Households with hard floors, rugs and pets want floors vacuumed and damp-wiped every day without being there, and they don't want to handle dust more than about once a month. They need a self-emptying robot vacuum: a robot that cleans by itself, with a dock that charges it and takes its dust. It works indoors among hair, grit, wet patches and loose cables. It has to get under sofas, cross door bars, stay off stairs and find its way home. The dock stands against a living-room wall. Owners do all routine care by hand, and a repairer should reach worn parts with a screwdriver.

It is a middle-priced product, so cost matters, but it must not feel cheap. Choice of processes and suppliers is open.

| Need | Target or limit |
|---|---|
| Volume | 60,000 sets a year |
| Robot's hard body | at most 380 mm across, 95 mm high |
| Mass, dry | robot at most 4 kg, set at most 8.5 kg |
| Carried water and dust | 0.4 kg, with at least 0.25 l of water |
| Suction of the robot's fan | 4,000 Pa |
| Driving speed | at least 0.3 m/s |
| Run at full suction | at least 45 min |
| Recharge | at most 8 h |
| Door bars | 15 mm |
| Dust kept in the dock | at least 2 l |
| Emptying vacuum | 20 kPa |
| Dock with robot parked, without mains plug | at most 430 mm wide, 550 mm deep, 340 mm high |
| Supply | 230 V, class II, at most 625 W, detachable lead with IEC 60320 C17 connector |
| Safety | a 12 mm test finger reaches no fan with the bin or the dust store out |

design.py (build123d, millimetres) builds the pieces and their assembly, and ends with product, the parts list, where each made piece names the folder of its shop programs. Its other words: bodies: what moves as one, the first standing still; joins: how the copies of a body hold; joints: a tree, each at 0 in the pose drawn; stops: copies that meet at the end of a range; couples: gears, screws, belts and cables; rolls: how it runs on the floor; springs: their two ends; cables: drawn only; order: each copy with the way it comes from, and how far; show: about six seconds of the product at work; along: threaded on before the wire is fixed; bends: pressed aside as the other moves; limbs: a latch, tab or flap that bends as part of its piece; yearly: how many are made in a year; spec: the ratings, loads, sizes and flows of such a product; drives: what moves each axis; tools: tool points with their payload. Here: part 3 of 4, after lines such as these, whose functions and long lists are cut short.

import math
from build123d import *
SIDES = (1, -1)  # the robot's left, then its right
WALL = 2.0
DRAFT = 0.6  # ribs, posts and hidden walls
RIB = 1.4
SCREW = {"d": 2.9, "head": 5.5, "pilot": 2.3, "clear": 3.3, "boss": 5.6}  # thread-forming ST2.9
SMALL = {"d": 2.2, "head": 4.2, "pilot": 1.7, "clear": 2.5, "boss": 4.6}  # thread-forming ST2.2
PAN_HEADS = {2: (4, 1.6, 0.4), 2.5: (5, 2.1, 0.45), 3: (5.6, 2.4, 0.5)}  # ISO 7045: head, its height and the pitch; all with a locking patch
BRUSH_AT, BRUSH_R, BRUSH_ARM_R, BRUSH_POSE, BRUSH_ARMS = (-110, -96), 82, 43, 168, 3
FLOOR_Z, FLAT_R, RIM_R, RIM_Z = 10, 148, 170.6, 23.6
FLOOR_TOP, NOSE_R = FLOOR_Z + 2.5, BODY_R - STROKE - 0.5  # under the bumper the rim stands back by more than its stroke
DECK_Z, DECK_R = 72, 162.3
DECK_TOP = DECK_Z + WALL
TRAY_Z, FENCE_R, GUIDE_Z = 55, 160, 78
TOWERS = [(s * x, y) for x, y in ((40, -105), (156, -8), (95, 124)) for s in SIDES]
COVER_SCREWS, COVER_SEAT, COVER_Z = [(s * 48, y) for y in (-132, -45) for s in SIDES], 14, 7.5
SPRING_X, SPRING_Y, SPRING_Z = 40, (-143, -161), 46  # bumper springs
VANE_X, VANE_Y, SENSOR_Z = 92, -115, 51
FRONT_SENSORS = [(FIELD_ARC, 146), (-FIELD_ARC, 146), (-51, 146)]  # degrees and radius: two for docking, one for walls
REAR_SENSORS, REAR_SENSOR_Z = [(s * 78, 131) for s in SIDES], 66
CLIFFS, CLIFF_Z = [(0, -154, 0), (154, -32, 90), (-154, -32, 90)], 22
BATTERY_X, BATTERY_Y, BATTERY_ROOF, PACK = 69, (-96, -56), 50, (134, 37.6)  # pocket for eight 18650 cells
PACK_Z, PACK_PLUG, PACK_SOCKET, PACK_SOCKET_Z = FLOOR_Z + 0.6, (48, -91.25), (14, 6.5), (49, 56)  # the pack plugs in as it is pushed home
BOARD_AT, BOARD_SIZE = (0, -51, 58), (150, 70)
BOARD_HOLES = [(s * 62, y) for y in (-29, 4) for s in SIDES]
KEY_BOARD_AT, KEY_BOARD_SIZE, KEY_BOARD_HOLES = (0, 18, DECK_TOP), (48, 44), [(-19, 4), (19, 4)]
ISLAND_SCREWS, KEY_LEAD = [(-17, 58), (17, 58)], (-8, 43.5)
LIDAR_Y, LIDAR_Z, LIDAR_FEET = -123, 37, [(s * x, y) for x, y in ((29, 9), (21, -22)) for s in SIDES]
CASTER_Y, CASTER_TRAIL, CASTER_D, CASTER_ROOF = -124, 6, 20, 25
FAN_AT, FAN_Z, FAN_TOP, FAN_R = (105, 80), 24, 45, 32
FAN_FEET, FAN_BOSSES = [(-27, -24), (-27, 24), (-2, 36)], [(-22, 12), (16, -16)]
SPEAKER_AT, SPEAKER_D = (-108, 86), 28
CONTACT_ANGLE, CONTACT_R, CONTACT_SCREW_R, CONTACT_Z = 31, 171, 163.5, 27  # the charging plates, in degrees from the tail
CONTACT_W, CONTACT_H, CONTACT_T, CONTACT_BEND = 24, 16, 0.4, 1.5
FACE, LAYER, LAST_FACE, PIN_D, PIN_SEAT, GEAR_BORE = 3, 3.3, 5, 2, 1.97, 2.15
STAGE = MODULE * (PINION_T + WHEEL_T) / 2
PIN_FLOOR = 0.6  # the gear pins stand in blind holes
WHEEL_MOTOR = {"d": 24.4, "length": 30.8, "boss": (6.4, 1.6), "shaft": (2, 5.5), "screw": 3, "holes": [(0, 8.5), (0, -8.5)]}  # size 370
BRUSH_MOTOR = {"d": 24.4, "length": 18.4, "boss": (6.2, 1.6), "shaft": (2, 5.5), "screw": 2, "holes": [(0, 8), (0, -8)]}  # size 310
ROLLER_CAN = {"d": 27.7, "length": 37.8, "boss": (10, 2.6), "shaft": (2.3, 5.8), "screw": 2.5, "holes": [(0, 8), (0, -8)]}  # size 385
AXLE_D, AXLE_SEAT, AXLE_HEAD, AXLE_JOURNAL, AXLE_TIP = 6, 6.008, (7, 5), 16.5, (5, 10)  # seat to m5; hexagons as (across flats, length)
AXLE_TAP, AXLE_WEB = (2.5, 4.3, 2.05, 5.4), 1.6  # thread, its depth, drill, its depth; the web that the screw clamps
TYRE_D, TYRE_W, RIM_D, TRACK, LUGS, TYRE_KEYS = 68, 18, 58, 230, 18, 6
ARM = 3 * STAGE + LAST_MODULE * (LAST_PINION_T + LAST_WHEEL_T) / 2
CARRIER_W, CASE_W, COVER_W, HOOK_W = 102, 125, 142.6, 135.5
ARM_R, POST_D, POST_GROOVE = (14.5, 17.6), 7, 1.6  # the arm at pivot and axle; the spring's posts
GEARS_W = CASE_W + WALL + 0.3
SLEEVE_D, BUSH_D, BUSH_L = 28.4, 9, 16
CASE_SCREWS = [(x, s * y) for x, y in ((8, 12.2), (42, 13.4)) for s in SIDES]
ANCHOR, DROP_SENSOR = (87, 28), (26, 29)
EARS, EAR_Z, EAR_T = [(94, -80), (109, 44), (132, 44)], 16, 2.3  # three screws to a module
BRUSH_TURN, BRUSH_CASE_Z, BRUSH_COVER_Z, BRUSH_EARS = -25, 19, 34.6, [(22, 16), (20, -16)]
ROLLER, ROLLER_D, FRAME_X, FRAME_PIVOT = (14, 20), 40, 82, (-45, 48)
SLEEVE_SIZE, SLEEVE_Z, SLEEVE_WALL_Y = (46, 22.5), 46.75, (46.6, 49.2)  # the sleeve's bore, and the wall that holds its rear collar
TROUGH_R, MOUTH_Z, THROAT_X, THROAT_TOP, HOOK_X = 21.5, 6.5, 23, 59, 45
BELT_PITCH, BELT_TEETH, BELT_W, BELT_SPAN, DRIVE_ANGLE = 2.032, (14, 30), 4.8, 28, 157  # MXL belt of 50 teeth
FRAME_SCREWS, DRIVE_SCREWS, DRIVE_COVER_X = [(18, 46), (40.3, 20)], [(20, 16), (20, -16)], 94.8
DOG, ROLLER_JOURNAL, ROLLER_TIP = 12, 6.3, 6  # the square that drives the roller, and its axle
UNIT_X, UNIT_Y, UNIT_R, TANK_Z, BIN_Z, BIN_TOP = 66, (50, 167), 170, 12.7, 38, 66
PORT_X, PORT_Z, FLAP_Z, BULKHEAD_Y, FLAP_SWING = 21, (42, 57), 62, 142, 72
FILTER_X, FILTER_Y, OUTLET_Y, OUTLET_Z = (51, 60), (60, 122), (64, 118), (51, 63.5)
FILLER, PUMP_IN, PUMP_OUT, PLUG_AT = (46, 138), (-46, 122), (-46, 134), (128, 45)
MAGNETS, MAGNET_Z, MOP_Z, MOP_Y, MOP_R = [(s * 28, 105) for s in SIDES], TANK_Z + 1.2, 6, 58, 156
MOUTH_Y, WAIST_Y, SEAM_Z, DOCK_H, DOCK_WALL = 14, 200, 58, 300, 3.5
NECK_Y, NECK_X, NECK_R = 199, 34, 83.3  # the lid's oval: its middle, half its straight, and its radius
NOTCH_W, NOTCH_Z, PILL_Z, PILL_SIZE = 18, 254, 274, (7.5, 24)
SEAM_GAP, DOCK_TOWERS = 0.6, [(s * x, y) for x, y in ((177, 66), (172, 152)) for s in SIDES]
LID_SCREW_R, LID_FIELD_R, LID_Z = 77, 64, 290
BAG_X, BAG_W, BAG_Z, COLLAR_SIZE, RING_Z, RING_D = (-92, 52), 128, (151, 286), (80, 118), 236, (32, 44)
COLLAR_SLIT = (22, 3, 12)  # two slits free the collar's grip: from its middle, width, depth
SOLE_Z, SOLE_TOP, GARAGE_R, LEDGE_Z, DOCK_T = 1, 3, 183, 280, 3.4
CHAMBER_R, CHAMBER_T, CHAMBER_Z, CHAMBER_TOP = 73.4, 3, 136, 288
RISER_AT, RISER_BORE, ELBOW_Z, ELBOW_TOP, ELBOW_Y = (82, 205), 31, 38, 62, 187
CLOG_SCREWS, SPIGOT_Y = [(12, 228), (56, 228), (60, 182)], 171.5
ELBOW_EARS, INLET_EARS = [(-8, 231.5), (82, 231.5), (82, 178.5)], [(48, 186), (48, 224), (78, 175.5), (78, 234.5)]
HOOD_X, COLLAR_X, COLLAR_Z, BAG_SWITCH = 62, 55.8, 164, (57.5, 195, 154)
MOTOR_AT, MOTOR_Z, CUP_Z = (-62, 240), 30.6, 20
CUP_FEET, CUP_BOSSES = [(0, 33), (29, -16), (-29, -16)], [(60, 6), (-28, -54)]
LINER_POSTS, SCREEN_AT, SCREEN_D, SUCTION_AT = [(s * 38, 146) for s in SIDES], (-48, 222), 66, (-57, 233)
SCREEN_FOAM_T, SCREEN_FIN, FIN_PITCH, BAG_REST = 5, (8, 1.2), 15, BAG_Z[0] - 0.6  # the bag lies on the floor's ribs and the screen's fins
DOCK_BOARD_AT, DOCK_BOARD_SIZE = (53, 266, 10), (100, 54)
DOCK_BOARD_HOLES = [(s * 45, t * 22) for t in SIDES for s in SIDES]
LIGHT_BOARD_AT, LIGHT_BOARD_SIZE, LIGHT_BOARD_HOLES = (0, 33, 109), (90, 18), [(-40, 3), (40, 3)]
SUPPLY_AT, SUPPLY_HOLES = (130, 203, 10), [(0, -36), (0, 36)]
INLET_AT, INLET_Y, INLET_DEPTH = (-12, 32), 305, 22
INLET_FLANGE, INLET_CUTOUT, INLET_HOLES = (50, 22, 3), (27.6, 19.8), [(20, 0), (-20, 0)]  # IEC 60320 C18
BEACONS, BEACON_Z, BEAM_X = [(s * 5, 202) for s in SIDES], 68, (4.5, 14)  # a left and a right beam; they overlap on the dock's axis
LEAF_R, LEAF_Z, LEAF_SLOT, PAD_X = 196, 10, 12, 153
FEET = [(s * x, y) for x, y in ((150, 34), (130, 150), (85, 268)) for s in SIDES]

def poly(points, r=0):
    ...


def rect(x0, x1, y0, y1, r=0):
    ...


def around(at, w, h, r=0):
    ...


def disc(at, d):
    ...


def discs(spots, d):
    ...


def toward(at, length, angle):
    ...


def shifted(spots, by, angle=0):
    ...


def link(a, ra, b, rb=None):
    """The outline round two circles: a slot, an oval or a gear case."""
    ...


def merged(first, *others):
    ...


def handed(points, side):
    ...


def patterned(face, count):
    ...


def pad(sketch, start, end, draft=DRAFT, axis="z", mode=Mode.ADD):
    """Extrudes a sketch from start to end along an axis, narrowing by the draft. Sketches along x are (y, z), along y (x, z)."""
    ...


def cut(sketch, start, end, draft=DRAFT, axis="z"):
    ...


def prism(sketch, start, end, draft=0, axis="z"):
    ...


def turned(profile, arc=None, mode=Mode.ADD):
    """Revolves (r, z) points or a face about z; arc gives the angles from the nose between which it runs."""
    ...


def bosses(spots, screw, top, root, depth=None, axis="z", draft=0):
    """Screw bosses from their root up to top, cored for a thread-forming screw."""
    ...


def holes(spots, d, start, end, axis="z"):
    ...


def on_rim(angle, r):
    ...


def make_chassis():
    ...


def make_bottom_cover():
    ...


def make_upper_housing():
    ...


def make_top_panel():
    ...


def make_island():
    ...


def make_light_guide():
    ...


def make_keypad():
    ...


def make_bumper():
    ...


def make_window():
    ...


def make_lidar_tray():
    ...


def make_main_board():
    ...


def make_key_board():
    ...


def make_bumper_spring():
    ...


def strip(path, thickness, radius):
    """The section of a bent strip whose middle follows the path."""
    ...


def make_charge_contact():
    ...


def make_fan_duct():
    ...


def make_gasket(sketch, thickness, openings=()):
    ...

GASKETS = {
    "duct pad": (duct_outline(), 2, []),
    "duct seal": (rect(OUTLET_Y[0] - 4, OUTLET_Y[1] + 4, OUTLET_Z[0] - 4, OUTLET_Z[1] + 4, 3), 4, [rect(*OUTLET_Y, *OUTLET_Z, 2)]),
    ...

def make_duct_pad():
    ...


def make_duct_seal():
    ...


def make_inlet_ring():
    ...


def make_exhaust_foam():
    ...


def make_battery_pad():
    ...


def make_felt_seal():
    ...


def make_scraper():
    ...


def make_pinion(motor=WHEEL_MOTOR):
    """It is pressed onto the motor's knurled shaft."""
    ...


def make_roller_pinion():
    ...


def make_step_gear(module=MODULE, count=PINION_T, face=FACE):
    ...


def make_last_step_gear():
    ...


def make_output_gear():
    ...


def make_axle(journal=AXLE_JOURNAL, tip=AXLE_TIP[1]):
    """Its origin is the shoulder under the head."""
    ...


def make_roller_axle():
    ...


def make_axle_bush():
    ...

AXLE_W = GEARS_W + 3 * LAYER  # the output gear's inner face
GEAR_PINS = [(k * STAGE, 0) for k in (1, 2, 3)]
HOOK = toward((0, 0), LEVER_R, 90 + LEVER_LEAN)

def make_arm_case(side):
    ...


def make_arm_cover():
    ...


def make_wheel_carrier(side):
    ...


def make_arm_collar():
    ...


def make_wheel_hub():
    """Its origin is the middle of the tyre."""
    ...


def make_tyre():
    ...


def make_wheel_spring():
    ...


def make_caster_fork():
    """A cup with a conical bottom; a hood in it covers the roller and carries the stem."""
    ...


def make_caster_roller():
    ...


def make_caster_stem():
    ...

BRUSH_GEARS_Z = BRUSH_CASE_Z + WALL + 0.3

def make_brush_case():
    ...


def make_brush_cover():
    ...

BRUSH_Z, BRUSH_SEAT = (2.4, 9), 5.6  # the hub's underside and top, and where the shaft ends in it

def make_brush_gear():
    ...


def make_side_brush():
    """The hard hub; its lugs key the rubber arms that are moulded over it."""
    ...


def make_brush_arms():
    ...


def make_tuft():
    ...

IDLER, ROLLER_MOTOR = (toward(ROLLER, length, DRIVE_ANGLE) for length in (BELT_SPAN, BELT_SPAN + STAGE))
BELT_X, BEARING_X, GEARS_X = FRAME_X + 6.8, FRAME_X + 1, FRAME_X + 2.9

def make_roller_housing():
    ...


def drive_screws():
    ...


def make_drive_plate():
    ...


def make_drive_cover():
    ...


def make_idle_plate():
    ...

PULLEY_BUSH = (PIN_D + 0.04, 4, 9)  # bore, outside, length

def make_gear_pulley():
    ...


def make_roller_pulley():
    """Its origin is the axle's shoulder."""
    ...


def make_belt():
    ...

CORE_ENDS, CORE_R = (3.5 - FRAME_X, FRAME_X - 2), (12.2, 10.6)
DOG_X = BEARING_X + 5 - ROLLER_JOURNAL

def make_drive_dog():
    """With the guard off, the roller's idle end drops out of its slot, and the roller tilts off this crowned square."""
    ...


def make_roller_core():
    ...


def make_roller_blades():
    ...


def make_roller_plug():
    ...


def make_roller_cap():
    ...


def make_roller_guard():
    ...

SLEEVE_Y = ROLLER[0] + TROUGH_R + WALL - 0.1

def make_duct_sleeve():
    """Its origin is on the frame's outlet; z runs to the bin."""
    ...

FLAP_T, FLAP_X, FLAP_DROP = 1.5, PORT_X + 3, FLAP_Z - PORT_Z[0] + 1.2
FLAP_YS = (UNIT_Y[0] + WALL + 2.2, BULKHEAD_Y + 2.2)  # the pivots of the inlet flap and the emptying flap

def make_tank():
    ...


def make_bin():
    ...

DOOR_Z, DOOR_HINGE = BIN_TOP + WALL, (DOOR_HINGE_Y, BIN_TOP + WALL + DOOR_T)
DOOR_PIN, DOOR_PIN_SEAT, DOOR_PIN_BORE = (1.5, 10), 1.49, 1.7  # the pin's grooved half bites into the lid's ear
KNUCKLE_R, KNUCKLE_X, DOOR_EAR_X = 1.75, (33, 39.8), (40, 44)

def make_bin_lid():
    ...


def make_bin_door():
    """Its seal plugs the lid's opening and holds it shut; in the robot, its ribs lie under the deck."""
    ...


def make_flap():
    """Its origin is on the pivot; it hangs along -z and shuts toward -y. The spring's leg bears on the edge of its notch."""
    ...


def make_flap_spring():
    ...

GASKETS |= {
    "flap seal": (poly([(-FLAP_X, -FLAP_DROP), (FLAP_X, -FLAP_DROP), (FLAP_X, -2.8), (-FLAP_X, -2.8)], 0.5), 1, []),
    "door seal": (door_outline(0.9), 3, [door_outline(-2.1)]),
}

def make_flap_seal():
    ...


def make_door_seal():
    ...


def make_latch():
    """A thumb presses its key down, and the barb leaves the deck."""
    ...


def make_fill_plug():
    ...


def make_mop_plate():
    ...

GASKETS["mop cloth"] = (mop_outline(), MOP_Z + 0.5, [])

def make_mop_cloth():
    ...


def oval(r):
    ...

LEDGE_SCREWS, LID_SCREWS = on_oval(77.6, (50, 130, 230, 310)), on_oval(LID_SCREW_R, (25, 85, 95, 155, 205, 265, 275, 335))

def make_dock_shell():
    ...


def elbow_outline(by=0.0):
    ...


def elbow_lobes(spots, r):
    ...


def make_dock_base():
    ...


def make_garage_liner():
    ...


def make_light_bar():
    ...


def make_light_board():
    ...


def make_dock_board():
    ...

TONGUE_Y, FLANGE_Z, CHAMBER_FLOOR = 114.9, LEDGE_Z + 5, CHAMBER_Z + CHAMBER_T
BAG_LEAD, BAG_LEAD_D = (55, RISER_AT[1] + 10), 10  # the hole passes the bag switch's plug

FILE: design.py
def make_bag_chamber():
    tongue = around((0, TONGUE_Y), NOTCH_W - 0.5, 2.2)
    with BuildPart() as part:
        pad(oval(CHAMBER_R), FLANGE_Z, CHAMBER_Z)
        pad(oval(CHAMBER_R), FLANGE_Z, CHAMBER_TOP, 0)
        pad([oval(NECK_R - 0.8), around((0, TONGUE_Y + 2), NOTCH_W - 0.5, 4)], FLANGE_Z - 2.5, FLANGE_Z, 0)
        pad(tongue, FLANGE_Z, NOTCH_Z - 3)
        pad(tongue, FLANGE_Z, DOCK_H - 7)
        cut(oval(CHAMBER_R - CHAMBER_T), CHAMBER_TOP, CHAMBER_FLOOR)
        pad(disc(SCREEN_AT, SCREEN_D + 3.6), CHAMBER_FLOOR, CHAMBER_FLOOR + 3, 0)
        cut(disc(SCREEN_AT, SCREEN_D + 0.5), CHAMBER_FLOOR, CHAMBER_FLOOR + 3, 0)
        pad([around((x, 160), RIB, 44) for x in (-20, 0, 20)] + [around((x, 215), RIB, 50) for x in (0, 20)], CHAMBER_FLOOR, BAG_REST)
        bosses(INLET_EARS, SCREW, CHAMBER_Z - 6, CHAMBER_Z + 1, 9.5)
        holes([RISER_AT], RISER_BORE + 2.6, CHAMBER_Z, CHAMBER_FLOOR)
        cut(hood_outline(0.3), CHAMBER_FLOOR, CHAMBER_FLOOR - 0.8, 0)
        holes([SUCTION_AT], 30, CHAMBER_Z, CHAMBER_FLOOR)
        pad([around((SUCTION_AT[0] + s * 5, SUCTION_AT[1]), 2, 32) for s in SIDES], CHAMBER_Z, CHAMBER_FLOOR, 0)  # keep fingers from the fan
        holes([BAG_LEAD], BAG_LEAD_D, CHAMBER_Z, CHAMBER_FLOOR)
        holes(LINER_POSTS + shifted(CUP_BOSSES, MOTOR_AT), SCREW["clear"], CHAMBER_Z, CHAMBER_FLOOR)
        holes(LEDGE_SCREWS, SCREW["clear"], LEDGE_Z, FLANGE_Z)
    return part.part


def make_notch_key():
    """The white pill in the notch; its back lies on z = 0."""
    # It is a fixed trim, and works nothing
    reach = (PILL_SIZE[1] - PILL_SIZE[0]) / 2
    with BuildPart() as part:
        pad(link((0, -reach), PILL_SIZE[0] / 2, (0, reach)), 0, 1.8, 3)
        fillet(part.edges().group_by(Axis.Z)[-1], 0.7)
    return part.part


LID_TOP, LID_SEAT, HOOD_TOP = DOCK_H - 0.4, 1.5, RING_Z + 27


def lid_tab():
    return rect(0.5 - NOTCH_W / 2, NOTCH_W / 2 - 0.5, TONGUE_Y - 1.8, TONGUE_Y + 2.5, 1)


def make_dock_lid():
    top = LID_TOP
    with BuildPart() as part:
        pad(oval(NECK_R - 0.5), FLANGE_Z, top)
        pad(lid_tab(), top - 3.6, top, 3)
        cut(oval(NECK_R - 2.3), FLANGE_Z, top - DOCK_T)
        pad([around((x, NECK_Y), 1.2, 120) for x in (-60, -20, 20, 60)], top - 1, LID_Z + CHAMBER_T)
        bosses(LID_SCREWS, SMALL, LID_Z + CHAMBER_T, top - 1, 5.5)
    return part.part


def make_lid_plate():
    with BuildPart() as part:
        pad(oval(NECK_R - 2.6), LID_Z, LID_Z + CHAMBER_T, 0)
        pad([around((x, NECK_Y), 1.8, 140) for x in range(-55, 56, 10)], LID_Z + CHAMBER_T, LID_TOP - DOCK_T - 0.3)
        cut(oval(LID_FIELD_R), LID_Z, LID_Z + 1, 30)
        holes(LID_SCREWS, SMALL["clear"], LID_Z, LID_Z + CHAMBER_T)
        holes(LID_SCREWS, SMALL["head"] + 0.4, LID_Z, LID_Z + LID_SEAT)
    return part.part


def hood_outline(by=0.0):
    face = rect(HOOD_X - by, RISER_AT[0] + 18.5 + by, RISER_AT[1] - 25 - by, RISER_AT[1] + 25 + by)
    return face.fillet_2d(18 + by, [v for v in face.vertices() if v.X > RISER_AT[0]])


def hood_mouth():
    return prism(disc((RISER_AT[1], RING_Z), RING_D[0] - 2), HOOD_X + 4.5, 0, 0, "x")


def collar_slots():
    """The two slots for the bag's collar. They narrow upward, and press the ring onto the hood."""
    half = COLLAR_SIZE[0] / 2
    return prism([rect(COLLAR_X - 1.1, HOOD_X + 1.1, *sorted(RISER_AT[1] + s * v for v in (half - 7, half + 1.3))) for s in SIDES], CHAMBER_FLOOR, RING_Z + 8, DRAFT)


def make_bag_inlet():
    y, half, foot, top = RISER_AT[1], COLLAR_SIZE[0] / 2, CHAMBER_FLOOR, HOOD_TOP
    guide = [(HOOD_X, 23), (HOOD_X + 3.6, 23), (HOOD_X + 3.6, half + 3.8), (COLLAR_X - 3.5, half + 3.8), (COLLAR_X - 3.5, half - 4), (HOOD_X, half - 4)]
    with BuildPart() as part:
        pad(hood_outline(), foot, top)
        pad([poly([(x, y + s * v) for x, v in guide]) for s in SIDES], foot, RING_Z + 8)
        add(collar_slots(), mode=Mode.SUBTRACT)
        pad(rect(INLET_EARS[0][0] - 4.5, HOOD_X + 1, y - 27, y + 27, 2), foot, foot + WALL, 0)
        pad([link((x, y + math.copysign(22, ear - y)), 4, (x, ear)) for x, ear in INLET_EARS[2:]], foot, foot + WALL, 0)
        pad([around((HOOD_X - 3, y + s * 24), 8, 2) for s in SIDES], foot, COLLAR_Z)
        bosses([BAG_SWITCH[:2]], SMALL, BAG_SWITCH[2], foot + 1)
        cut(hood_outline(-2.5), foot, top - 2.5)
        holes(INLET_EARS, SCREW["clear"], foot, foot + WALL)
        holes([BAG_LEAD], BAG_LEAD_D + 0.4, foot, foot + WALL)
        add(hood_mouth(), mode=Mode.SUBTRACT)
    return part.part


def make_riser():
    with BuildPart() as part:
        pad(disc(RISER_AT, RISER_BORE + 4), ELBOW_TOP, CHAMBER_FLOOR, 0.52)
        cut(disc(RISER_AT, RISER_BORE + 0.4), ELBOW_TOP, CHAMBER_FLOOR, 0.52)
    return part.part


def port_outline(by=0.0):
    return around((0, 0), 2 * PORT_X + 1 + 2 * by, PORT_Z[1] - PORT_Z[0] + 2 * by, 2 + by)


PORT_MIDDLE = sum(PORT_Z) / 2 - 0.8


def elbow_window():
    return prism(Pos(0, PORT_MIDDLE) * port_outline(), SPIGOT_Y, ELBOW_Y + 2.6, DRAFT, "y")


def make_elbow():
    """Its spigot reaches almost to the robot, and holds the funnel open against the vacuum."""
    with BuildPart() as part:
        pad(elbow_outline(), ELBOW_Z, ELBOW_TOP)
        pad([elbow_outline(1), *elbow_lobes(ELBOW_EARS, 4), *elbow_lobes(CLOG_SCREWS, 5)], ELBOW_Z, ELBOW_Z + 1.6, 0)
        pad(disc(RISER_AT, RISER_BORE + 7.4), ELBOW_Z, ELBOW_TOP + 3)
        pad(Pos(0, PORT_MIDDLE) * port_outline(RIB + 0.17), ELBOW_Y + 1, SPIGOT_Y, axis="y")
        pad(rect(1 - PORT_X, PORT_X - 1, ELBOW_Y - 1, ELBOW_Y + 1), ELBOW_Z, ELBOW_Z + 2.6, 0)
        pad(discs(CLOG_SCREWS, SCREW["boss"] + 0.2), ELBOW_Z, ELBOW_Z + 9.5)
        cut(discs(CLOG_SCREWS, SCREW["pilot"]), ELBOW_Z, ELBOW_Z + 7.8)
        bosses(BEACONS, SMALL, BEACON_Z, ELBOW_TOP - 1, 6, draft=DRAFT)
        cut(disc(RISER_AT, RISER_BORE + 4.1), ELBOW_TOP, ELBOW_TOP + 3, 0)
        cut(elbow_outline(-WALL), ELBOW_Z, ELBOW_TOP - WALL)
        holes([RISER_AT], RISER_BORE, ELBOW_TOP - WALL, ELBOW_TOP)
        holes(ELBOW_EARS, SCREW["clear"], ELBOW_Z, ELBOW_Z + 2)
        add(elbow_window(), mode=Mode.SUBTRACT)
    return part.part


CLOG_Z = ELBOW_Z - 2.4


def make_clog_window():
    """It is unscrewed from under the dock, and lifted out by its rib."""
    with BuildPart() as part:
        pad([elbow_outline(), *elbow_lobes(CLOG_SCREWS, 4)], CLOG_Z, ELBOW_Z - 0.4, 0)
        pad(discs(CLOG_SCREWS, 6), ELBOW_Z - 0.4, ELBOW_Z, 0)
        pad(around((36, RISER_AT[1]), 40, 1.8), CLOG_Z, CLOG_Z - 12)
        holes(CLOG_SCREWS, SCREW["clear"], CLOG_Z, ELBOW_Z)
    return part.part


FUNNEL_Y, FUNNEL_FLARE = 180, 3.2
FUNNEL_L = FUNNEL_Y + 0.5 - UNIT_Y[1]


def make_port_funnel():
    """It is stretched over the elbow's spigot, and the vacuum presses its short lip onto the bin; z runs to the robot."""
    skin = [(0, RIB), (FUNNEL_Y - SPIGOT_Y, RIB - 0.1), (FUNNEL_L, RIB + FUNNEL_FLARE)]
    with BuildPart() as part:
        for wall, mode in ((1.5, Mode.ADD), (0, Mode.SUBTRACT)):
            loft([Pos(0, 0, z) * port_outline(by + wall) for z, by in skin], ruled=True, mode=mode)
    return part.part


CUP_STEP = MOTOR_Z + 60


def make_fan_cup():
    """Its origin is on the floor under the fan."""
    floor = CUP_Z + WALL
    with BuildPart() as part:
        turned([(0, CUP_Z), (40, CUP_Z), (41, CUP_STEP), (56.4, CUP_STEP), (57, CHAMBER_Z), (54.3, CHAMBER_Z), (53.7, CUP_STEP + WALL), (38.3, CUP_STEP + WALL), (37.3, floor), (0, floor)])
        turned([(24, floor), (25.6, floor), (25.5, floor + 4), (24.1, floor + 4)])
        pad([link(at, 3, (at[0] * 0.945, at[1] * 0.945), 1.6) for at in CUP_BOSSES], CHAMBER_Z, CHAMBER_Z - 11)
        holes(CUP_BOSSES, SCREW["pilot"], CHAMBER_Z - 11, CHAMBER_Z)
        cut(patterned(link(toward((0, 0), 48, -11), 4.4, toward((0, 0), 48, 11)), 8), CUP_STEP, CUP_STEP + WALL, 0)
        holes(CUP_FEET, SCREW["clear"], CUP_Z, floor)
        holes([toward((0, 0), 32, angle) for angle in (20, 45, 135, 160, 250, 290)], 8, CUP_Z, floor)
    return part.part


def make_fan_cradle():
    floor = CUP_Z + WALL
    with BuildPart() as part:
        turned([(13, floor), (24.3, floor), (24.3, floor + 4), (23.6, MOTOR_Z + 6), (17.7, MOTOR_Z + 6), (17.7, MOTOR_Z), (13, MOTOR_Z)])
    return part.part


def make_screen():
    """Its fins hold the bag off the slots, so that air from all round the bag reaches the fan."""
    top, grid = CHAMBER_FLOOR + SCREEN_FOAM_T + 2, [FIN_PITCH * (k - 1.5) for k in range(4)]
    bars = [(y, math.sqrt((SCREEN_D / 2 - 4.5) ** 2 - (abs(y) + 1.7) ** 2)) for y in range(-25, 26, 5)]
    with BuildPart() as part:
        pad(disc((0, 0), SCREEN_D), CHAMBER_FLOOR, top)
        cut(disc((0, 0), SCREEN_D - 3.2), CHAMBER_FLOOR, top - 1.8)
        cut([rect(*sorted((s, s * reach)), y - 1.7, y + 1.7, 1) for y, reach in bars for s in SIDES], top - 2, top, 0)
        pad([around((x, y), *SCREEN_FIN) for x in grid for y in grid if math.hypot(x, y) < 2 * FIN_PITCH], top, BAG_REST)
    return part.part


def collar_outline():
    (width, top), (x, slit, depth) = COLLAR_SIZE, COLLAR_SLIT
    half = [(width / 2 - 4, 0), (width / 2, 5), (width / 2, top), (x + slit, top), (x + slit, top - depth), (x, top - depth), (x, top)]
    return poly(half + handed(half[::-1], -1), 1)


GASKETS |= {
    "collar": (collar_outline(), 2, [disc((0, RING_Z - COLLAR_Z), RING_D[0]), around((0, COLLAR_SIZE[1] - 8), 8, 6, 2)]),
    "collar ring": (disc((0, 0), RING_D[1]), 6, [disc((0, 0), RING_D[0] - 1)]),
    "fan gasket": (disc((0, 0), 72), 10, [link((0, 0), 18, (SUCTION_AT[0] - MOTOR_AT[0], SUCTION_AT[1] - MOTOR_AT[1]), 15)]),
    "screen foam": (disc((0, 0), SCREEN_D - 4), SCREEN_FOAM_T, []),
    "sound pad": (around((0, 0), 58, 36, 2), 8, []),
    "hood gasket": (hood_outline(), 1, [disc(RISER_AT, RISER_BORE + 2.3)]),
    "window gasket": (elbow_outline(), 0.5, [elbow_outline(-3.1)]),
}


def make_lid_seal():
    """It is stretched over the bag chamber's rim."""
    with BuildPart() as part:
        pad(oval(CHAMBER_R + 1.3), FLANGE_Z + 0.2, LID_Z + 0.3, 1)
        cut(oval(CHAMBER_R - 0.15), FLANGE_Z, CHAMBER_TOP, 0)
        cut(oval(CHAMBER_R - CHAMBER_T - 1), CHAMBER_TOP, LID_Z + 1, 0)
    return part.part


def make_collar():
    return make_gasket(*GASKETS["collar"])


def make_collar_ring():
    return make_gasket(*GASKETS["collar ring"])


def make_fan_gasket():
    return make_gasket(*GASKETS["fan gasket"])


def make_screen_foam():
    return make_gasket(*GASKETS["screen foam"])


def make_sound_pad():
    return make_gasket(*GASKETS["sound pad"])


def make_hood_gasket():
    return make_gasket(*GASKETS["hood gasket"])


def make_window_gasket():
    return make_gasket(*GASKETS["window gasket"])


LEAF_W, LEAF_T, LEAF_H, LEAF_LEAN = 10, 0.4, 27, 7.5  # free, the leaf leans forward by so many degrees; the robot presses it back 3 mm, with 2 N
LEAF_REACH = CONTACT_R + LEAF_T / 2 - LEAF_R
LEAF_PATH = [(4, LEAF_T / 2), (-7, LEAF_T / 2), (-7, LEAF_H), (LEAF_REACH, LEAF_H), (LEAF_REACH, LEAF_H - 7)]


def make_dock_contact():
    with BuildPart() as part:
        pad(strip(LEAF_PATH, LEAF_T, CONTACT_BEND), -LEAF_W / 2, LEAF_W / 2, 0, "x")
        holes([(0, 0)], SMALL["clear"], 0, LEAF_T)
    return part.part


# Bought parts, by their outsides
def make_tapping_screw(screw, length):
    r, head = screw["d"] / 2, screw["head"] / 2
    with BuildPart() as part:
        turned([(0, -length), (0.2 * r, -length), (r, 1.6 * r - length), (r, 0), (head, 0), (head, 0.96 * r), (0.66 * head, 1.66 * r), (0, 1.66 * r)])
        cut(merged(*patterned(around((0, 0), 2 * r, 0.4 * r), 4)[:2]), 1.66 * r, 0.8 * r, 0)
    return part.part


def make_machine_screw(d, length):
    head, height, _ = PAN_HEADS[d]
    with BuildPart() as part:
        turned([(0, -length), (d / 2, -length), (d / 2, 0), (head / 2, 0), (head / 2, 0.45 * height), (0.3 * head, height), (0, height)])
        cut(merged(*patterned(around((0, 0), d, 0.2 * d), 4)[:2]), height, height / 2, 0)
    return part.part


def make_dowel(d, length, edge=None):
    with BuildPart() as part:
        pad(disc((0, 0), d), 0, length, 0)
        chamfer(part.edges().filter_by(GeomType.CIRCLE), edge or d / 10)
    return part.part


def make_ring(bore, outside, length):
    with BuildPart() as part:
        turned(rect(bore / 2, outside / 2, 0, length))
    return part.part


MOTOR_TAPPED = 3.9


def make_motor_can(motor):
    r, back, (boss, rise), bore = motor["d"] / 2, -motor["length"], motor["boss"], motor["shaft"][0] / 2 + 0.03
    with BuildPart() as part:
        turned([(bore, rise), (boss / 2, rise), (boss / 2, 0), (r - 0.6, 0), (r, -0.6), (r, back), (bore, back), (bore, back + 2), (r - 3, back + 2), (r - 3, -4.4), (bore, -4.4)])
        holes(motor["holes"], motor["screw"], 0, -MOTOR_TAPPED)
    return part.part


def make_motor_rotor(motor, tail=0.0):
    back, (shaft, tip) = -motor["length"], motor["shaft"]
    with BuildPart() as part:
        pad(disc((0, 0), shaft), back - tail, tip, 0)
        pad(disc((0, 0), motor["d"] - 7), back + 2.1, -4.5, 0)
    return part.part


def make_encoder_board():
    with BuildPart() as part:
        pad(disc((0, 0), 22), 0, -1, 0)
        pad(rect(-4.5, 4.5, 6, 10), -1, -4.4, 0)
        pad(rect(-2, 2, -8.5, -5.6), -1, -4, 0)
        holes([(0, 0)], 5, 0, -1)
    return part.part


def make_eared_body():
    """The case that the small sensors share: an ear for one screw at the origin, the body along +x."""
    with BuildPart() as part:
        pad(link((0, 0), 2.8, (5, 0)), 0, 1.6, 0)
        pad(rect(3, 14, -3, 3), 0, 10, 0)
        holes([(0, 0)], SMALL["clear"], 0, 2)
    return part.part


def make_light_barrier():
    with BuildPart() as part:
        add(make_eared_body())
        cut(rect(7, 15, -4, 4), 3.3, 6.7, 0)
    return part.part


def make_infrared_eye():
    with BuildPart() as part:
        add(make_eared_body())
        cut(disc((0, 5), 4.6), 14, 12, 10, "x")
    return part.part


def make_wall_sensor():
    with BuildPart() as part:
        add(make_eared_body())
        cut(discs([(0, 2.6), (0, 7.4)], 3.6), 14, 12, 10, "x")
    return part.part


def make_cliff_sensor():
    with BuildPart() as part:
        pad(around((0, 0), 19.9, 7.9), 0, 9, 0)
        pad(discs([(-4, 0), (4, 0)], 5), 0, -2.5, 5)
    return part.part


def make_lidar_base():
    with BuildPart() as part:
        pad([link((x / 2, y / 2), 3.4, (x, y)) for x, y in LIDAR_FEET], 0, 2, 0)
        turned([(0, 0), (23.5, 0), (23.5, 17.5), (4.05, 17.5), (4.05, 12), (6.1, 12), (6.1, 8.9), (0, 8.9)])
        holes(LIDAR_FEET, SMALL["clear"], 0, 2)
    return part.part


def make_lidar_rotor():
    with BuildPart() as part:
        turned([(0, 9), (6, 9), (6, 11.9), (4, 11.9), (4, 18), (22.5, 18), (22.5, 32), (21, 33.5), (0, 33.5)])
        holes([(-8, 27.3)], 5, -24, -15, "y")
        holes([(7, 27.3)], 9, -24, -15, "y")
    return part.part


def make_blower_case():
    height = FAN_TOP - FAN_Z
    with BuildPart() as part:
        pad([link((x * 0.7, y * 0.7), 3.2, (x, y)) for x, y in FAN_FEET], -WALL, 0, 0)
        pad(merged(disc((0, 0), 2 * FAN_R), rect(0, 36, -FAN_R, 22 - FAN_R)), 0, height, 0)
        pad(disc((0, 0), 30), 0, -9, 0)
        pad(discs(FAN_BOSSES, 4.6), height, height + 2, 0)
        cut(merged(disc((0, 0), 2 * FAN_R - 4), rect(0, 37, 2 - FAN_R, 20 - FAN_R)), 2, height - 4, 0)
        holes([(0, 0)], 32, 2, height)
        turned([(0, 2), (1.55, 2), (1.55, -1), (11.1, -1), (11.1, -7.1), (0, -7.1)], mode=Mode.SUBTRACT)
        holes(FAN_BOSSES, SMALL["d"], height + 2, height - 3.4)
        holes(FAN_FEET, SMALL["clear"], -WALL, 0)
    return part.part


def impeller(r, z0, z1, count):
    pad(disc((0, 0), 2 * r), z0, z0 + 1.2, 0)
    pad(patterned(poly([(0.45 * r, 0), (0.45 * r, 1), (0.86 * r, 0.46 * r + 1), (0.86 * r, 0.46 * r)]), count), z0 + 1.2, z1, 0)


def make_blower_wheel():
    with BuildPart() as part:
        turned([(0, -7), (11, -7), (11, -1.1), (1.5, -1.1), (1.5, 3), (0, 3)])
        impeller(25, 2.6, 15, 9)
    return part.part


def make_suction_motor():
    with BuildPart() as part:
        turned([(0, 0), (18, 0), (18, 8), (35, 10), (35, 64), (52, 66), (52, 94), (48, 98), (18, 98), (18, 96), (50, 94), (50, 68), (4.05, 68), (4.05, 58.1), (20.5, 58.1), (20.5, 13.9), (4.05, 13.9), (4.05, 3), (0, 3)])
        cut(patterned(around((43, 0), 9, 16, 2), 8), 63, 69, 0)
    return part.part


def make_suction_rotor():
    with BuildPart() as part:
        turned([(0, 3.2), (4, 3.2), (4, 14), (20, 14), (20, 58), (4, 58), (4, 81), (0, 81)])
        impeller(46, 80, 91, 9)
    return part.part


def make_battery():
    with BuildPart() as part:
        pad(merged(around((0, 18.7), 30, 30), *discs([(s * 9.3, 18.7 + t * 9.2) for s in SIDES for t in SIDES], 19)), -PACK[0] / 2, PACK[0] / 2, 0, "x")
        pad(around((PACK_PLUG[0], PACK_PLUG[1] - sum(BATTERY_Y) / 2), 11, 4, 1), 28, PACK_SOCKET_Z[1] - 2.3 - PACK_Z, 0)
    return part.part


def make_battery_socket():
    (w, h), (mouth, top) = PACK_SOCKET, PACK_SOCKET_Z
    with BuildPart() as part:
        pad(around(PACK_PLUG, w + 5, h - 0.1, 2), mouth, BATTERY_ROOF, 0)
        pad(around(PACK_PLUG, w - 0.1, h - 0.1, 2), BATTERY_ROOF, top, 0)
        cut(around(PACK_PLUG, 11.1, 4.1, 1), mouth, top - 2, 0)
    return part.part


def make_speaker():
    with BuildPart() as part:
        turned([(0, 1.5), (SPEAKER_D / 2 - 2, 0), (SPEAKER_D / 2, 0), (SPEAKER_D / 2, 3), (7, 4), (7, 6), (0, 6)])
    return part.part


def make_filter():
    (f0, f1), (g0, g1) = FILTER_X, FILTER_Y
    with BuildPart() as part:
        pad(rect(f0, f1, g0, g1), BIN_Z + WALL, BIN_TOP + WALL, 0)
        pad(around(((f0 + f1) / 2, (g0 + g1) / 2), 2, 24), BIN_TOP + WALL, DECK_Z - 0.4, 0)
        cut([poly([(x, y - 1.4), (x + way * 7, y), (x, y + 1.4)]) for k in range(13) for x, way, y in ((f0, 1, g0 + 6 + 4 * k), (f1, -1, g0 + 8 + 4 * k))], BIN_Z + 4, BIN_TOP - 1, 0)
    return part.part


def make_pump():
    floor = BIN_Z + WALL
    with BuildPart() as part:
        pad(rect(PUMP_IN[0] - 8, PUMP_IN[0] + 8, PUMP_IN[1] - 6, PUMP_OUT[1] + 5, 2), floor, floor + 15, 0)
        pad(disc((PUMP_IN[0], floor + 7.5), 12), PUMP_OUT[1] + 5, PUMP_OUT[1] + 20, 0, "y")
        pad(discs([PUMP_IN, PUMP_OUT], 4.04), floor, BIN_Z - 5, 0)
        holes([PUMP_IN, PUMP_OUT], 2, floor + 4, BIN_Z - 5)
    return part.part


def make_block(w, h, depth):
    with BuildPart() as part:
        pad(around((0, 0), w, h), 0, depth, 0)
    return part.part


def make_spring_socket():
    with BuildPart() as part:
        pad(around((0, 0), 12.14, 6), 0, 5, 0)
        pad(discs([(-2.5, 0), (2.5, 0)], 1.6), 0, -0.5, 10)
    return part.part


def make_dust_bag():
    def outline(by):
        face = rect(BAG_X[0] - by, BAG_X[1] + by, NECK_Y - BAG_W / 2 - by, NECK_Y + BAG_W / 2 + by)
        face = face.fillet_2d(47 + by, [v for v in face.vertices() if v.X < 0])
        return face.fillet_2d(6 + by, [v for v in face.vertices() if v.X > 0])

    with BuildPart() as part:
        pad(outline(0), *BAG_Z, 0)
        pad(around((RISER_AT[1], RING_Z - 14), 66, 96, 4), BAG_X[1], COLLAR_X, 0, "x")
        cut(outline(-1), BAG_Z[0] + 1, BAG_Z[1] - 1, 0)
        holes([(RISER_AT[1], RING_Z)], RING_D[0], BAG_X[1] - 2, COLLAR_X, "x")
    return part.part


def make_power_supply():
    with BuildPart() as part:
        pad(link(SUPPLY_HOLES[0], 4, SUPPLY_HOLES[1]), 0, 1.6, 0)
        pad(around((0, 0), 38, 64, 2), 0, 22, 0)
        holes(SUPPLY_HOLES, SMALL["clear"], 0, 2)
    return part.part


def make_mains_inlet():
    """An IEC 60320 C18 inlet; its flange's back lies on z = 0."""
    w, h, face = INLET_FLANGE
    with BuildPart() as part:
        pad(around((0, 0), w, h, 4), 0, face, 0)
        pad(around((0, 0), INLET_CUTOUT[0] - 0.4, INLET_CUTOUT[1] - 0.4, 3), 0, -INLET_DEPTH, 0)
        cut(poly([(-12, 8), (-12, -3.5), (-7.5, -8), (7.5, -8), (12, -3.5), (12, 8)], 1.5), face, face - 17, 0)
        pad([around((s * 7, 2), 2, 4) for s in SIDES], face - 17, face - 5, 0)
        holes(INLET_HOLES, SCREW["clear"], 0, face)
    return part.part


def make_grommet():
    with BuildPart() as part:
        turned([(0.6, -1), (6.5, -1), (6.5, 0), (5.15, 0), (5.15, 4), (0.6, 4)])
    return part.part


def make_foot():
    with BuildPart() as part:
        turned([(0, -1), (5.05, -1), (6, 0), (0, 0)])
    return part.part


# Places
UP, DOWN, FRONT, BACK, LEFT, RIGHT = (0, 0, 1), (0, 0, -1), (0, -1, 0), (0, 1, 0), (1, 0, 0), (-1, 0, 0)
AXLE_Z, FLIP = TYRE_D / 2, Rot(180, 0, 0)


def facing(origin, z_dir, x_dir=LEFT):
    return Location(Plane(origin, x_dir=x_dir, z_dir=z_dir))


def on(spots, z):
    return [Pos(x, y, z) for x, y in spots]


def under(spots, z):
    return [place * FLIP for place in on(spots, z)]


def in_module(side, spot, w):
    """A place in a wheel module, w from the robot's middle."""
    return facing((side * w, spot[0] - ARM, AXLE_Z + spot[1]), (side, 0, 0), BACK)


def in_modules(spots, w):
    return [in_module(side, spot, w) for side in SIDES for spot in spots]


def in_brush_drive(spot, z):
    return Pos(*BRUSH_AT) * Rot(0, 0, BRUSH_TURN) * Pos(*spot, z)


def in_frame(spot, x, side=1, angle=DRIVE_ANGLE):
    return facing((x, *spot), (side, 0, 0), (0, *toward((0, 0), 1, angle)))


def where(place):
    return [round(v, 3) for v in place.position]


PIVOT, AXLE, BRUSH_MOTOR_AT = (0, 0), (ARM, 0), (4 * STAGE, 0)
MOTOR_BACK, ENCODER_W, BRUSH_TOP = CASE_W - WHEEL_MOTOR["length"], 89.8, BRUSH_COVER_Z + 1.8
SPRING_WAY = math.degrees(math.atan2(ANCHOR[1] - HOOK[1], ANCHOR[0] - HOOK[0]))
KEEPERS = in_modules([HOOK, ANCHOR], HOOK_W + POST_GROOVE / 2)
HANGING_EYES = [facing((*on_rim(angle, r), SENSOR_Z), DOWN, (*on_rim(angle, 1), 0)) for angle, r in FRONT_SENSORS] + [facing((*at, REAR_SENSOR_Z), DOWN, BACK) for at in REAR_SENSORS]
BARRIERS = [facing((s * VANE_X, VANE_Y, SENSOR_Z), DOWN, FRONT) for s in SIDES] + [place * Rot(0, 0, 180) for place in in_modules([DROP_SENSOR], CASE_W - 4)]
BEACON_PLACES, BAG_SENSOR = [facing((*at, BEACON_Z), UP, FRONT) for at in BEACONS], facing(BAG_SWITCH, UP, BACK)
BRUSH_PLACE, CASTER_PLACE = Pos(*BRUSH_AT) * Rot(0, 0, BRUSH_POSE), Pos(0, CASTER_Y)
INLET_PLACE = facing((INLET_AT[0], INLET_Y, INLET_AT[1]), BACK)
CASTER_AXLE = (CASTER_Y + CASTER_TRAIL, CASTER_D / 2)
CONTACTS, LEAVES = ([Rot(0, 0, -s * CONTACT_ANGLE) * Pos(0, r, z) for s in SIDES] for r, z in ((CONTACT_SCREW_R, CONTACT_Z), (LEAF_R, LEAF_Z)))
FLAPS = [Pos(0, y, FLAP_Z) for y in FLAP_YS]

if __name__ == "__main__":
    screw, long_screw, small_screw, case_screw = (make_tapping_screw(*size) for size in ((SCREW, 9.5), (SCREW, 13), (SMALL, 6.5), (SMALL, 9.5)))
    pinion, step_gear, magnet = make_pinion(), make_step_gear(), make_dowel(6, 3, 0.15)
    infrared_eye, light_barrier = make_infrared_eye(), make_light_barrier()
    assembly = Compound(children=[
        Location() * make_chassis(),  # Chassis-1
        Location() * make_bottom_cover(),  # Bottom cover-1
        Location() * make_upper_housing(),  # Upper housing-1
        Location() * make_top_panel(),  # Top panel-1
        Location() * make_island(),  # Island-1
        Location() * make_light_guide(),  # Light guide-1
        Location() * make_keypad(),  # Keypad-1
        Location() * make_bumper(),  # Bumper-1
        Location() * make_window(),  # Window-1
        Location() * make_lidar_tray(),  # Lidar tray-1
        *[facing((s * SPRING_X, SPRING_Y[0] - 0.025, SPRING_Z), FRONT) * make_bumper_spring() for s in SIDES],  # Bumper spring
        *[place * long_screw for place in under(TOWERS, TRAY_Z - WALL)],  # Housing screw
        *[place * screw for place in under(COVER_SCREWS, COVER_SEAT - WALL)],  # Cover screw
        *[place * small_screw for place in under(ISLAND_SCREWS, DECK_Z)],  # Island screw
        Pos(BOARD_AT) * make_main_board(),  # Main board-1
        Pos(KEY_BOARD_AT) * make_key_board(),  # Key board-1
        *[place * small_screw for place in on(shifted(BOARD_HOLES, BOARD_AT), BOARD_AT[2] + 1.6) + on(shifted(KEY_BOARD_HOLES, KEY_BOARD_AT), DECK_TOP + 1.2)],  # Board screw
        Pos(0, sum(BATTERY_Y) / 2, PACK_Z) * make_battery(),  # Battery-1
        Location() * make_battery_socket(),  # Battery socket-1
        Pos(0, sum(BATTERY_Y) / 2, BATTERY_ROOF - 2.5) * make_battery_pad(),  # Battery pad-1
        Pos(0, LIDAR_Y, LIDAR_Z) * make_lidar_base(),  # Lidar base-1
        Pos(0, LIDAR_Y, LIDAR_Z) * make_lidar_rotor(),  # Lidar rotor-1
        *[place * small_screw for place in on(shifted(LIDAR_FEET, (0, LIDAR_Y)), LIDAR_Z + 2)],  # Lidar screw
        *[place * infrared_eye for place in HANGING_EYES[:2] + HANGING_EYES[3:]],  # Infrared eye
        HANGING_EYES[2] * make_wall_sensor(),  # Wall sensor-1
        *[place * light_barrier for place in BARRIERS],  # Light barrier
        *[place * Pos(0, 0, 1.6) * small_screw for place in HANGING_EYES + BARRIERS + BEACON_PLACES + [BAG_SENSOR]],  # Sensor screw
        *[Pos(x, y, CLIFF_Z) * Rot(0, 0, turn) * make_cliff_sensor() for x, y, turn in CLIFFS],  # Cliff sensor
        Pos(*SPEAKER_AT, FLOOR_TOP) * make_speaker(),  # Speaker-1
        *[place * make_charge_contact() for place in CONTACTS],  # Charge contact
        *[place * Pos(0, 0, t) * small_screw for places, t in ((CONTACTS, CONTACT_T), (LEAVES, LEAF_T)) for place in places],  # Contact screw
        facing((-UNIT_X - 0.55, *PLUG_AT), RIGHT, BACK) * make_spring_socket(),  # Pump socket-1
        Pos(*FAN_AT, FAN_Z) * make_blower_case(),  # Blower case-1
        Pos(*FAN_AT, FAN_Z) * make_blower_wheel(),  # Blower wheel-1

        Pos(*FAN_AT, FAN_TOP - 0.5) * make_inlet_ring(),  # Inlet ring-1
        facing((FAN_AT[0] + 36, FAN_AT[1] - FAN_R + 11, (FAN_Z + FAN_TOP) / 2), LEFT, BACK) * make_exhaust_foam(),  # Exhaust foam-1
        Location() * make_fan_duct(),  # Fan duct-1
        Pos(0, 0, DECK_Z - 1.7) * make_duct_pad(),  # Duct pad-1
        facing((UNIT_X - 0.7, 0, 0), LEFT, BACK) * make_duct_seal(),  # Duct seal-1
        *[place * small_screw for place in on(shifted(FAN_FEET, FAN_AT), FAN_Z) + on(shifted(FAN_BOSSES, FAN_AT), FAN_TOP + 4)],  # Blower screw
        in_module(1, PIVOT, 0) * make_wheel_carrier(1),  # Left wheel carrier-1
        in_module(-1, PIVOT, 0) * make_wheel_carrier(-1),  # Right wheel carrier-1
        in_module(1, PIVOT, 0) * make_arm_case(1),  # Left arm case-1
        in_module(-1, PIVOT, 0) * make_arm_case(-1),  # Right arm case-1
        *[place * make_arm_cover() for place in in_modules([PIVOT], 0)],  # Arm cover
        *[place * make_arm_collar() for place in in_modules([PIVOT], CARRIER_W - 5.3)],  # Arm collar
        *[place * make_motor_can(WHEEL_MOTOR) for place in in_modules([PIVOT], CASE_W)],  # Wheel motor
        *[place * make_motor_rotor(WHEEL_MOTOR, 4.8) for place in in_modules([PIVOT], CASE_W)],  # Wheel rotor
        *[in_module(s, PIVOT, MOTOR_BACK) * Rot(0, 0, 90 - 90 * s) * make_encoder_board() for s in SIDES],  # Encoder
        *[place * make_ring(WHEEL_MOTOR["shaft"][0] + 0.04, 10, 2) for place in in_modules([PIVOT], ENCODER_W)],  # Encoder disc
        *[place * pinion for place in in_modules([PIVOT], GEARS_W) + [in_brush_drive(BRUSH_MOTOR_AT, BRUSH_GEARS_Z + 3 * LAYER)]],  # Pinion
        *[place * step_gear for place in [in_module(s, GEAR_PINS[k], GEARS_W + k * LAYER) for s in SIDES for k in (0, 1)] + [in_brush_drive(GEAR_PINS[k], BRUSH_GEARS_Z + (k + 1) * LAYER + FACE) * FLIP for k in (2, 1, 0)]],  # Step gear
        *[place * make_last_step_gear() for place in in_modules(GEAR_PINS[2:], GEARS_W + 2 * LAYER)],  # Last step gear
        *[place * make_output_gear() for place in in_modules([AXLE], AXLE_W)],  # Output gear
        *[place * make_dowel(PIN_D, 18) for place in in_modules(GEAR_PINS, CASE_W + PIN_FLOOR)],  # Arm pin
        *[place * make_axle() for place in in_modules([AXLE], AXLE_W)],  # Axle
        *[place * FLIP * make_machine_screw(AXLE_TAP[0], 5) for place in in_modules([AXLE], AXLE_W - AXLE_JOURNAL - AXLE_TIP[1] - AXLE_WEB) + [in_frame(ROLLER, DOG_X - ROLLER_TIP - AXLE_WEB)]],  # Axle screw
        *[place * make_axle_bush() for place in in_modules([AXLE], AXLE_W - BUSH_L - 0.4)],  # Axle bush
        *[place * make_wheel_hub() for place in in_modules([AXLE], TRACK / 2)],  # Wheel hub
        *[place * make_tyre() for place in in_modules([AXLE], TRACK / 2)],  # Tyre
        *[facing(in_module(s, toward(HOOK, POST_D / 2, SPRING_WAY), HOOK_W).position, (0, *toward((0, 0), 1, SPRING_WAY))) * make_wheel_spring() for s in SIDES],  # Wheel spring
        *[place * make_ring(3.2, POST_D, 0.5) for place in KEEPERS],  # Keeper washer
        *[place * Pos(0, 0, 0.5) * small_screw for place in KEEPERS],  # Keeper screw
        *[place * case_screw for place in in_modules(CASE_SCREWS, COVER_W + 1.8) + [in_brush_drive(at, BRUSH_TOP) for at in BRUSH_EARS]],  # Case screw
        *[place * make_machine_screw(WHEEL_MOTOR["screw"], 5) for place in in_modules(WHEEL_MOTOR["holes"], CASE_W + WALL)],  # Wheel motor screw
        *[in_brush_drive(at, BRUSH_COVER_Z) * FLIP * make_machine_screw(BRUSH_MOTOR["screw"], 4) for at in shifted(BRUSH_MOTOR["holes"], BRUSH_MOTOR_AT)],  # Brush motor screw
        *[in_frame(at, FRAME_X + WALL) * make_machine_screw(ROLLER_CAN["screw"], 5) for at in shifted(ROLLER_CAN["holes"], ROLLER_MOTOR, DRIVE_ANGLE)],  # Roller motor screw
        *[place * screw for s in SIDES for place in under(handed(EARS, s), EAR_Z - EAR_T)],  # Module screw
        CASTER_PLACE * make_caster_fork(),  # Caster fork-1
        Pos(0, CASTER_Y, CASTER_ROOF + 9) * make_caster_stem(),  # Caster stem-1
        in_frame(CASTER_AXLE, 0) * make_caster_roller(),  # Caster roller-1
        in_frame(CASTER_AXLE, -10) * make_dowel(2.5, 20),  # Caster pin-1
        in_brush_drive(PIVOT, 0) * make_brush_case(),  # Brush case-1
        in_brush_drive(PIVOT, 0) * make_brush_cover(),  # Brush cover-1
        in_brush_drive(PIVOT, 0) * make_brush_gear(),  # Brush gear-1
        *[in_brush_drive(at, BRUSH_CASE_Z + PIN_FLOOR) * make_dowel(PIN_D, 16) for at in GEAR_PINS],  # Brush pin
        in_brush_drive(BRUSH_MOTOR_AT, BRUSH_TOP) * FLIP * make_motor_can(BRUSH_MOTOR),  # Brush motor-1
        in_brush_drive(BRUSH_MOTOR_AT, BRUSH_TOP) * FLIP * make_motor_rotor(BRUSH_MOTOR),  # Brush rotor-1
        Pos(*BRUSH_AT, FLOOR_Z - 1) * make_felt_seal(),  # Felt seal-1
        BRUSH_PLACE * make_side_brush(),  # Side brush-1
        BRUSH_PLACE * make_brush_arms(),  # Brush arms-1
        *[BRUSH_PLACE * Rot(0, 0, 360 * k / BRUSH_ARMS) * make_tuft() for k in range(BRUSH_ARMS)],  # Tuft
        Pos(*BRUSH_AT, BRUSH_SEAT - 1.3) * FLIP * small_screw,  # Brush screw-1
        Location() * make_roller_housing(),  # Roller housing-1
        Location() * make_drive_plate(),  # Drive plate-1
        Location() * make_drive_cover(),  # Drive cover-1
        Location() * make_idle_plate(),  # Idle plate-1
        *[in_frame(FRAME_PIVOT, s * (FRAME_X - 4), s) * make_dowel(3, 8) for s in SIDES],  # Frame pin
        *[place * small_screw for place in [in_frame(at, s * (FRAME_X + WALL), s) for s in SIDES for at in FRAME_SCREWS] + [in_frame(at, DRIVE_COVER_X + 1.8) for at in drive_screws()]],  # Frame screw
        in_frame(ROLLER_MOTOR, FRAME_X) * make_motor_can(ROLLER_CAN),  # Roller motor-1
        in_frame(ROLLER_MOTOR, FRAME_X) * make_motor_rotor(ROLLER_CAN),  # Roller rotor-1
        in_frame(ROLLER_MOTOR, GEARS_X) * make_roller_pinion(),  # Roller pinion-1
        in_frame(IDLER, GEARS_X) * make_gear_pulley(),  # Gear pulley-1
        in_frame(IDLER, GEARS_X + 0.25) * make_ring(*PULLEY_BUSH),  # Pulley bush-1
        in_frame(IDLER, FRAME_X + PIN_FLOOR) * make_dowel(PIN_D, 14),  # Pulley pin-1
        in_frame(ROLLER, BEARING_X + 5) * make_roller_pulley(),  # Roller pulley-1
        in_frame(ROLLER, BEARING_X + 5) * make_roller_axle(),  # Roller axle-1
        in_frame(ROLLER, 0) * make_drive_dog(),  # Drive dog-1
        Location() * make_belt(),  # Belt-1
        in_frame(ROLLER, BEARING_X) * make_ring(8.25, 13, 5),  # Drive bearing outer-1
        in_frame(ROLLER, BEARING_X) * make_ring(AXLE_D, 8.2, 5),  # Drive bearing inner-1
        in_frame(ROLLER, 0) * make_roller_core(),  # Roller core-1
        in_frame(ROLLER, 0) * make_roller_blades(),  # Roller blades-1
        in_frame(ROLLER, 0) * make_roller_plug(),  # Roller plug-1
        in_frame(ROLLER, 0, angle=0) * make_roller_cap(),  # Roller cap-1
        in_frame(ROLLER, CORE_ENDS[0] - 6.5) * make_ring(5.65, 9, 4),  # Idle bearing outer-1
        in_frame(ROLLER, CORE_ENDS[0] - 6.5) * make_ring(4, 5.6, 4),  # Idle bearing inner-1
        Location() * make_roller_guard(),  # Roller guard-1
        facing((0, ROLLER[0] + 15.5, MOUTH_Z / 2), FRONT) * make_scraper(),  # Scraper-1
        facing((0, SLEEVE_Y, SLEEVE_Z), BACK) * make_duct_sleeve(),  # Duct sleeve-1
        Location() * make_tank(),  # Tank-1
        Location() * make_bin(),  # Bin-1
        Location() * make_bin_lid(),  # Bin lid-1
        Location() * make_latch(),  # Latch-1
        Location() * make_bin_door(),  # Bin door-1
        Pos(0, 0, DOOR_Z - 3) * make_door_seal(),  # Door seal-1
        *[facing((s * DOOR_EAR_X[1], *DOOR_HINGE), (-s, 0, 0), BACK) * make_dowel(*DOOR_PIN) for s in SIDES],  # Door pin
        *[place * make_flap() for place in FLAPS],  # Flap
        *[place * facing((0, -FLAP_T, 0), FRONT) * make_flap_seal() for place in FLAPS],  # Flap seal
        *[place * make_flap_spring() for place in FLAPS],  # Flap spring
        Location() * make_filter(),  # Filter-1
        Pos(*FILLER, BIN_TOP + WALL) * make_fill_plug(),  # Fill plug-1
        Location() * make_pump(),  # Pump-1
        Pos(*PUMP_IN, TANK_Z + 3) * make_ring(3.8, 6, 22),  # Dip tube-1
        Pos(*PUMP_OUT, TANK_Z + WALL) * make_ring(2, 6.7, 6),  # Check valve-1
        facing((-UNIT_X - 0.05, *PLUG_AT), LEFT, BACK) * make_block(12, 6, 4),  # Pump plug-1
        *[place * magnet for place in on(MAGNETS, MAGNET_Z) + on(MAGNETS, MAGNET_Z - 3)],  # Magnet
        Location() * make_mop_plate(),  # Mop plate-1
        Location() * make_mop_cloth(),  # Mop cloth-1
        Location() * make_dock_base(),  # Dock base-1
        Location() * make_dock_shell(),  # Dock shell-1
        Location() * make_garage_liner(),  # Garage liner-1
        Location() * make_light_bar(),  # Light bar-1
        Pos(LIGHT_BOARD_AT) * make_light_board(),  # Light board-1
        Pos(DOCK_BOARD_AT) * make_dock_board(),  # Dock board-1
        Pos(SUPPLY_AT) * make_power_supply(),  # Power supply-1
        INLET_PLACE * make_mains_inlet(),  # Mains inlet-1
        *[INLET_PLACE * place * screw for place in on(INLET_HOLES, INLET_FLANGE[2])],  # Inlet screw
        *[place * small_screw for place in on(shifted(DOCK_BOARD_HOLES, DOCK_BOARD_AT) + shifted(SUPPLY_HOLES, SUPPLY_AT), SUPPLY_AT[2] + 1.6) + on(shifted(LIGHT_BOARD_HOLES, LIGHT_BOARD_AT), LIGHT_BOARD_AT[2] + 1.2)],  # Dock board screw
        *[place * infrared_eye for place in BEACON_PLACES],  # Beacon
        *[place * make_dock_contact() for place in LEAVES],  # Dock contact
        *[place * screw for place in under(DOCK_TOWERS, SEAM_Z - WALL)],  # Liner screw
        Location() * make_elbow(),  # Elbow-1
        Location() * make_clog_window(),  # Clog window-1
        Pos(0, 0, ELBOW_Z - 0.45) * make_window_gasket(),  # Window gasket-1
        *[place * screw for place in under(CLOG_SCREWS, CLOG_Z)],  # Window screw
        *[place * long_screw for place in on(ELBOW_EARS, ELBOW_Z + 1.6)],  # Elbow screw
        facing((0, FUNNEL_Y, PORT_MIDDLE), FRONT) * make_port_funnel(),  # Port funnel-1
        Location() * make_riser(),  # Riser-1
        Pos(*MOTOR_AT) * make_fan_cup(),  # Fan cup-1
        *[place * screw for place in on(shifted(CUP_FEET, MOTOR_AT), CUP_Z + WALL)],  # Cup screw
        Pos(*MOTOR_AT) * make_fan_cradle(),  # Fan cradle-1
        Pos(*MOTOR_AT, MOTOR_Z) * make_suction_motor(),  # Suction motor-1
        Pos(*MOTOR_AT, MOTOR_Z) * make_suction_rotor(),  # Suction rotor-1
        Pos(*MOTOR_AT, MOTOR_Z + 98) * make_fan_gasket(),  # Fan gasket-1
        *[facing((s * PAD_X, 207, 31), (s, 0, 0), BACK) * make_sound_pad() for s in SIDES],  # Sound pad
        Location() * make_bag_chamber(),  # Bag chamber-1
        facing((0, TONGUE_Y - 0.99, PILL_Z), FRONT) * Rot(DRAFT, 0, 0) * make_notch_key(),  # Notch key-1
        Location() * make_bag_inlet(),  # Bag inlet-1
        Pos(0, 0, CHAMBER_FLOOR - 0.9) * make_hood_gasket(),  # Hood gasket-1
        Pos(*BAG_LEAD, CHAMBER_Z) * make_grommet(),  # Grommet-1
        BAG_SENSOR * make_eared_body(),  # Bag switch-1
        *[place * screw for place in on(INLET_EARS, CHAMBER_FLOOR + WALL) + on(LINER_POSTS + shifted(CUP_BOSSES, MOTOR_AT), CHAMBER_FLOOR) + on(LEDGE_SCREWS, FLANGE_Z)],  # Chamber screw
        Pos(*SCREEN_AT) * make_screen(),  # Screen-1
        Pos(*SCREEN_AT, CHAMBER_FLOOR) * make_screen_foam(),  # Screen foam-1
        Location() * make_dust_bag(),  # Dust bag-1
        facing((COLLAR_X, RISER_AT[1], COLLAR_Z), LEFT, BACK) * make_collar(),  # Collar-1
        facing((COLLAR_X + 2, RISER_AT[1], RING_Z), LEFT, BACK) * make_collar_ring(),  # Collar ring-1
        Location() * make_dock_lid(),  # Dock lid-1
        Location() * make_lid_plate(),  # Lid plate-1
        Location() * make_lid_seal(),  # Lid seal-1
        *[place * small_screw for place in under(LID_SCREWS, LID_Z + LID_SEAT)],  # Lid screw
        *[place * make_foot() for place in on(FEET, SOLE_Z)],  # Foot
    ])

WHITE, BLACK, GREY, DARK = "#f4f4f4 plastic", "#161616 plastic", "#4a4c50 plastic", "#3a3a3a plastic"
NATURAL, TINTED = "#ece8dc plastic", "#8f9aa3 plastic"
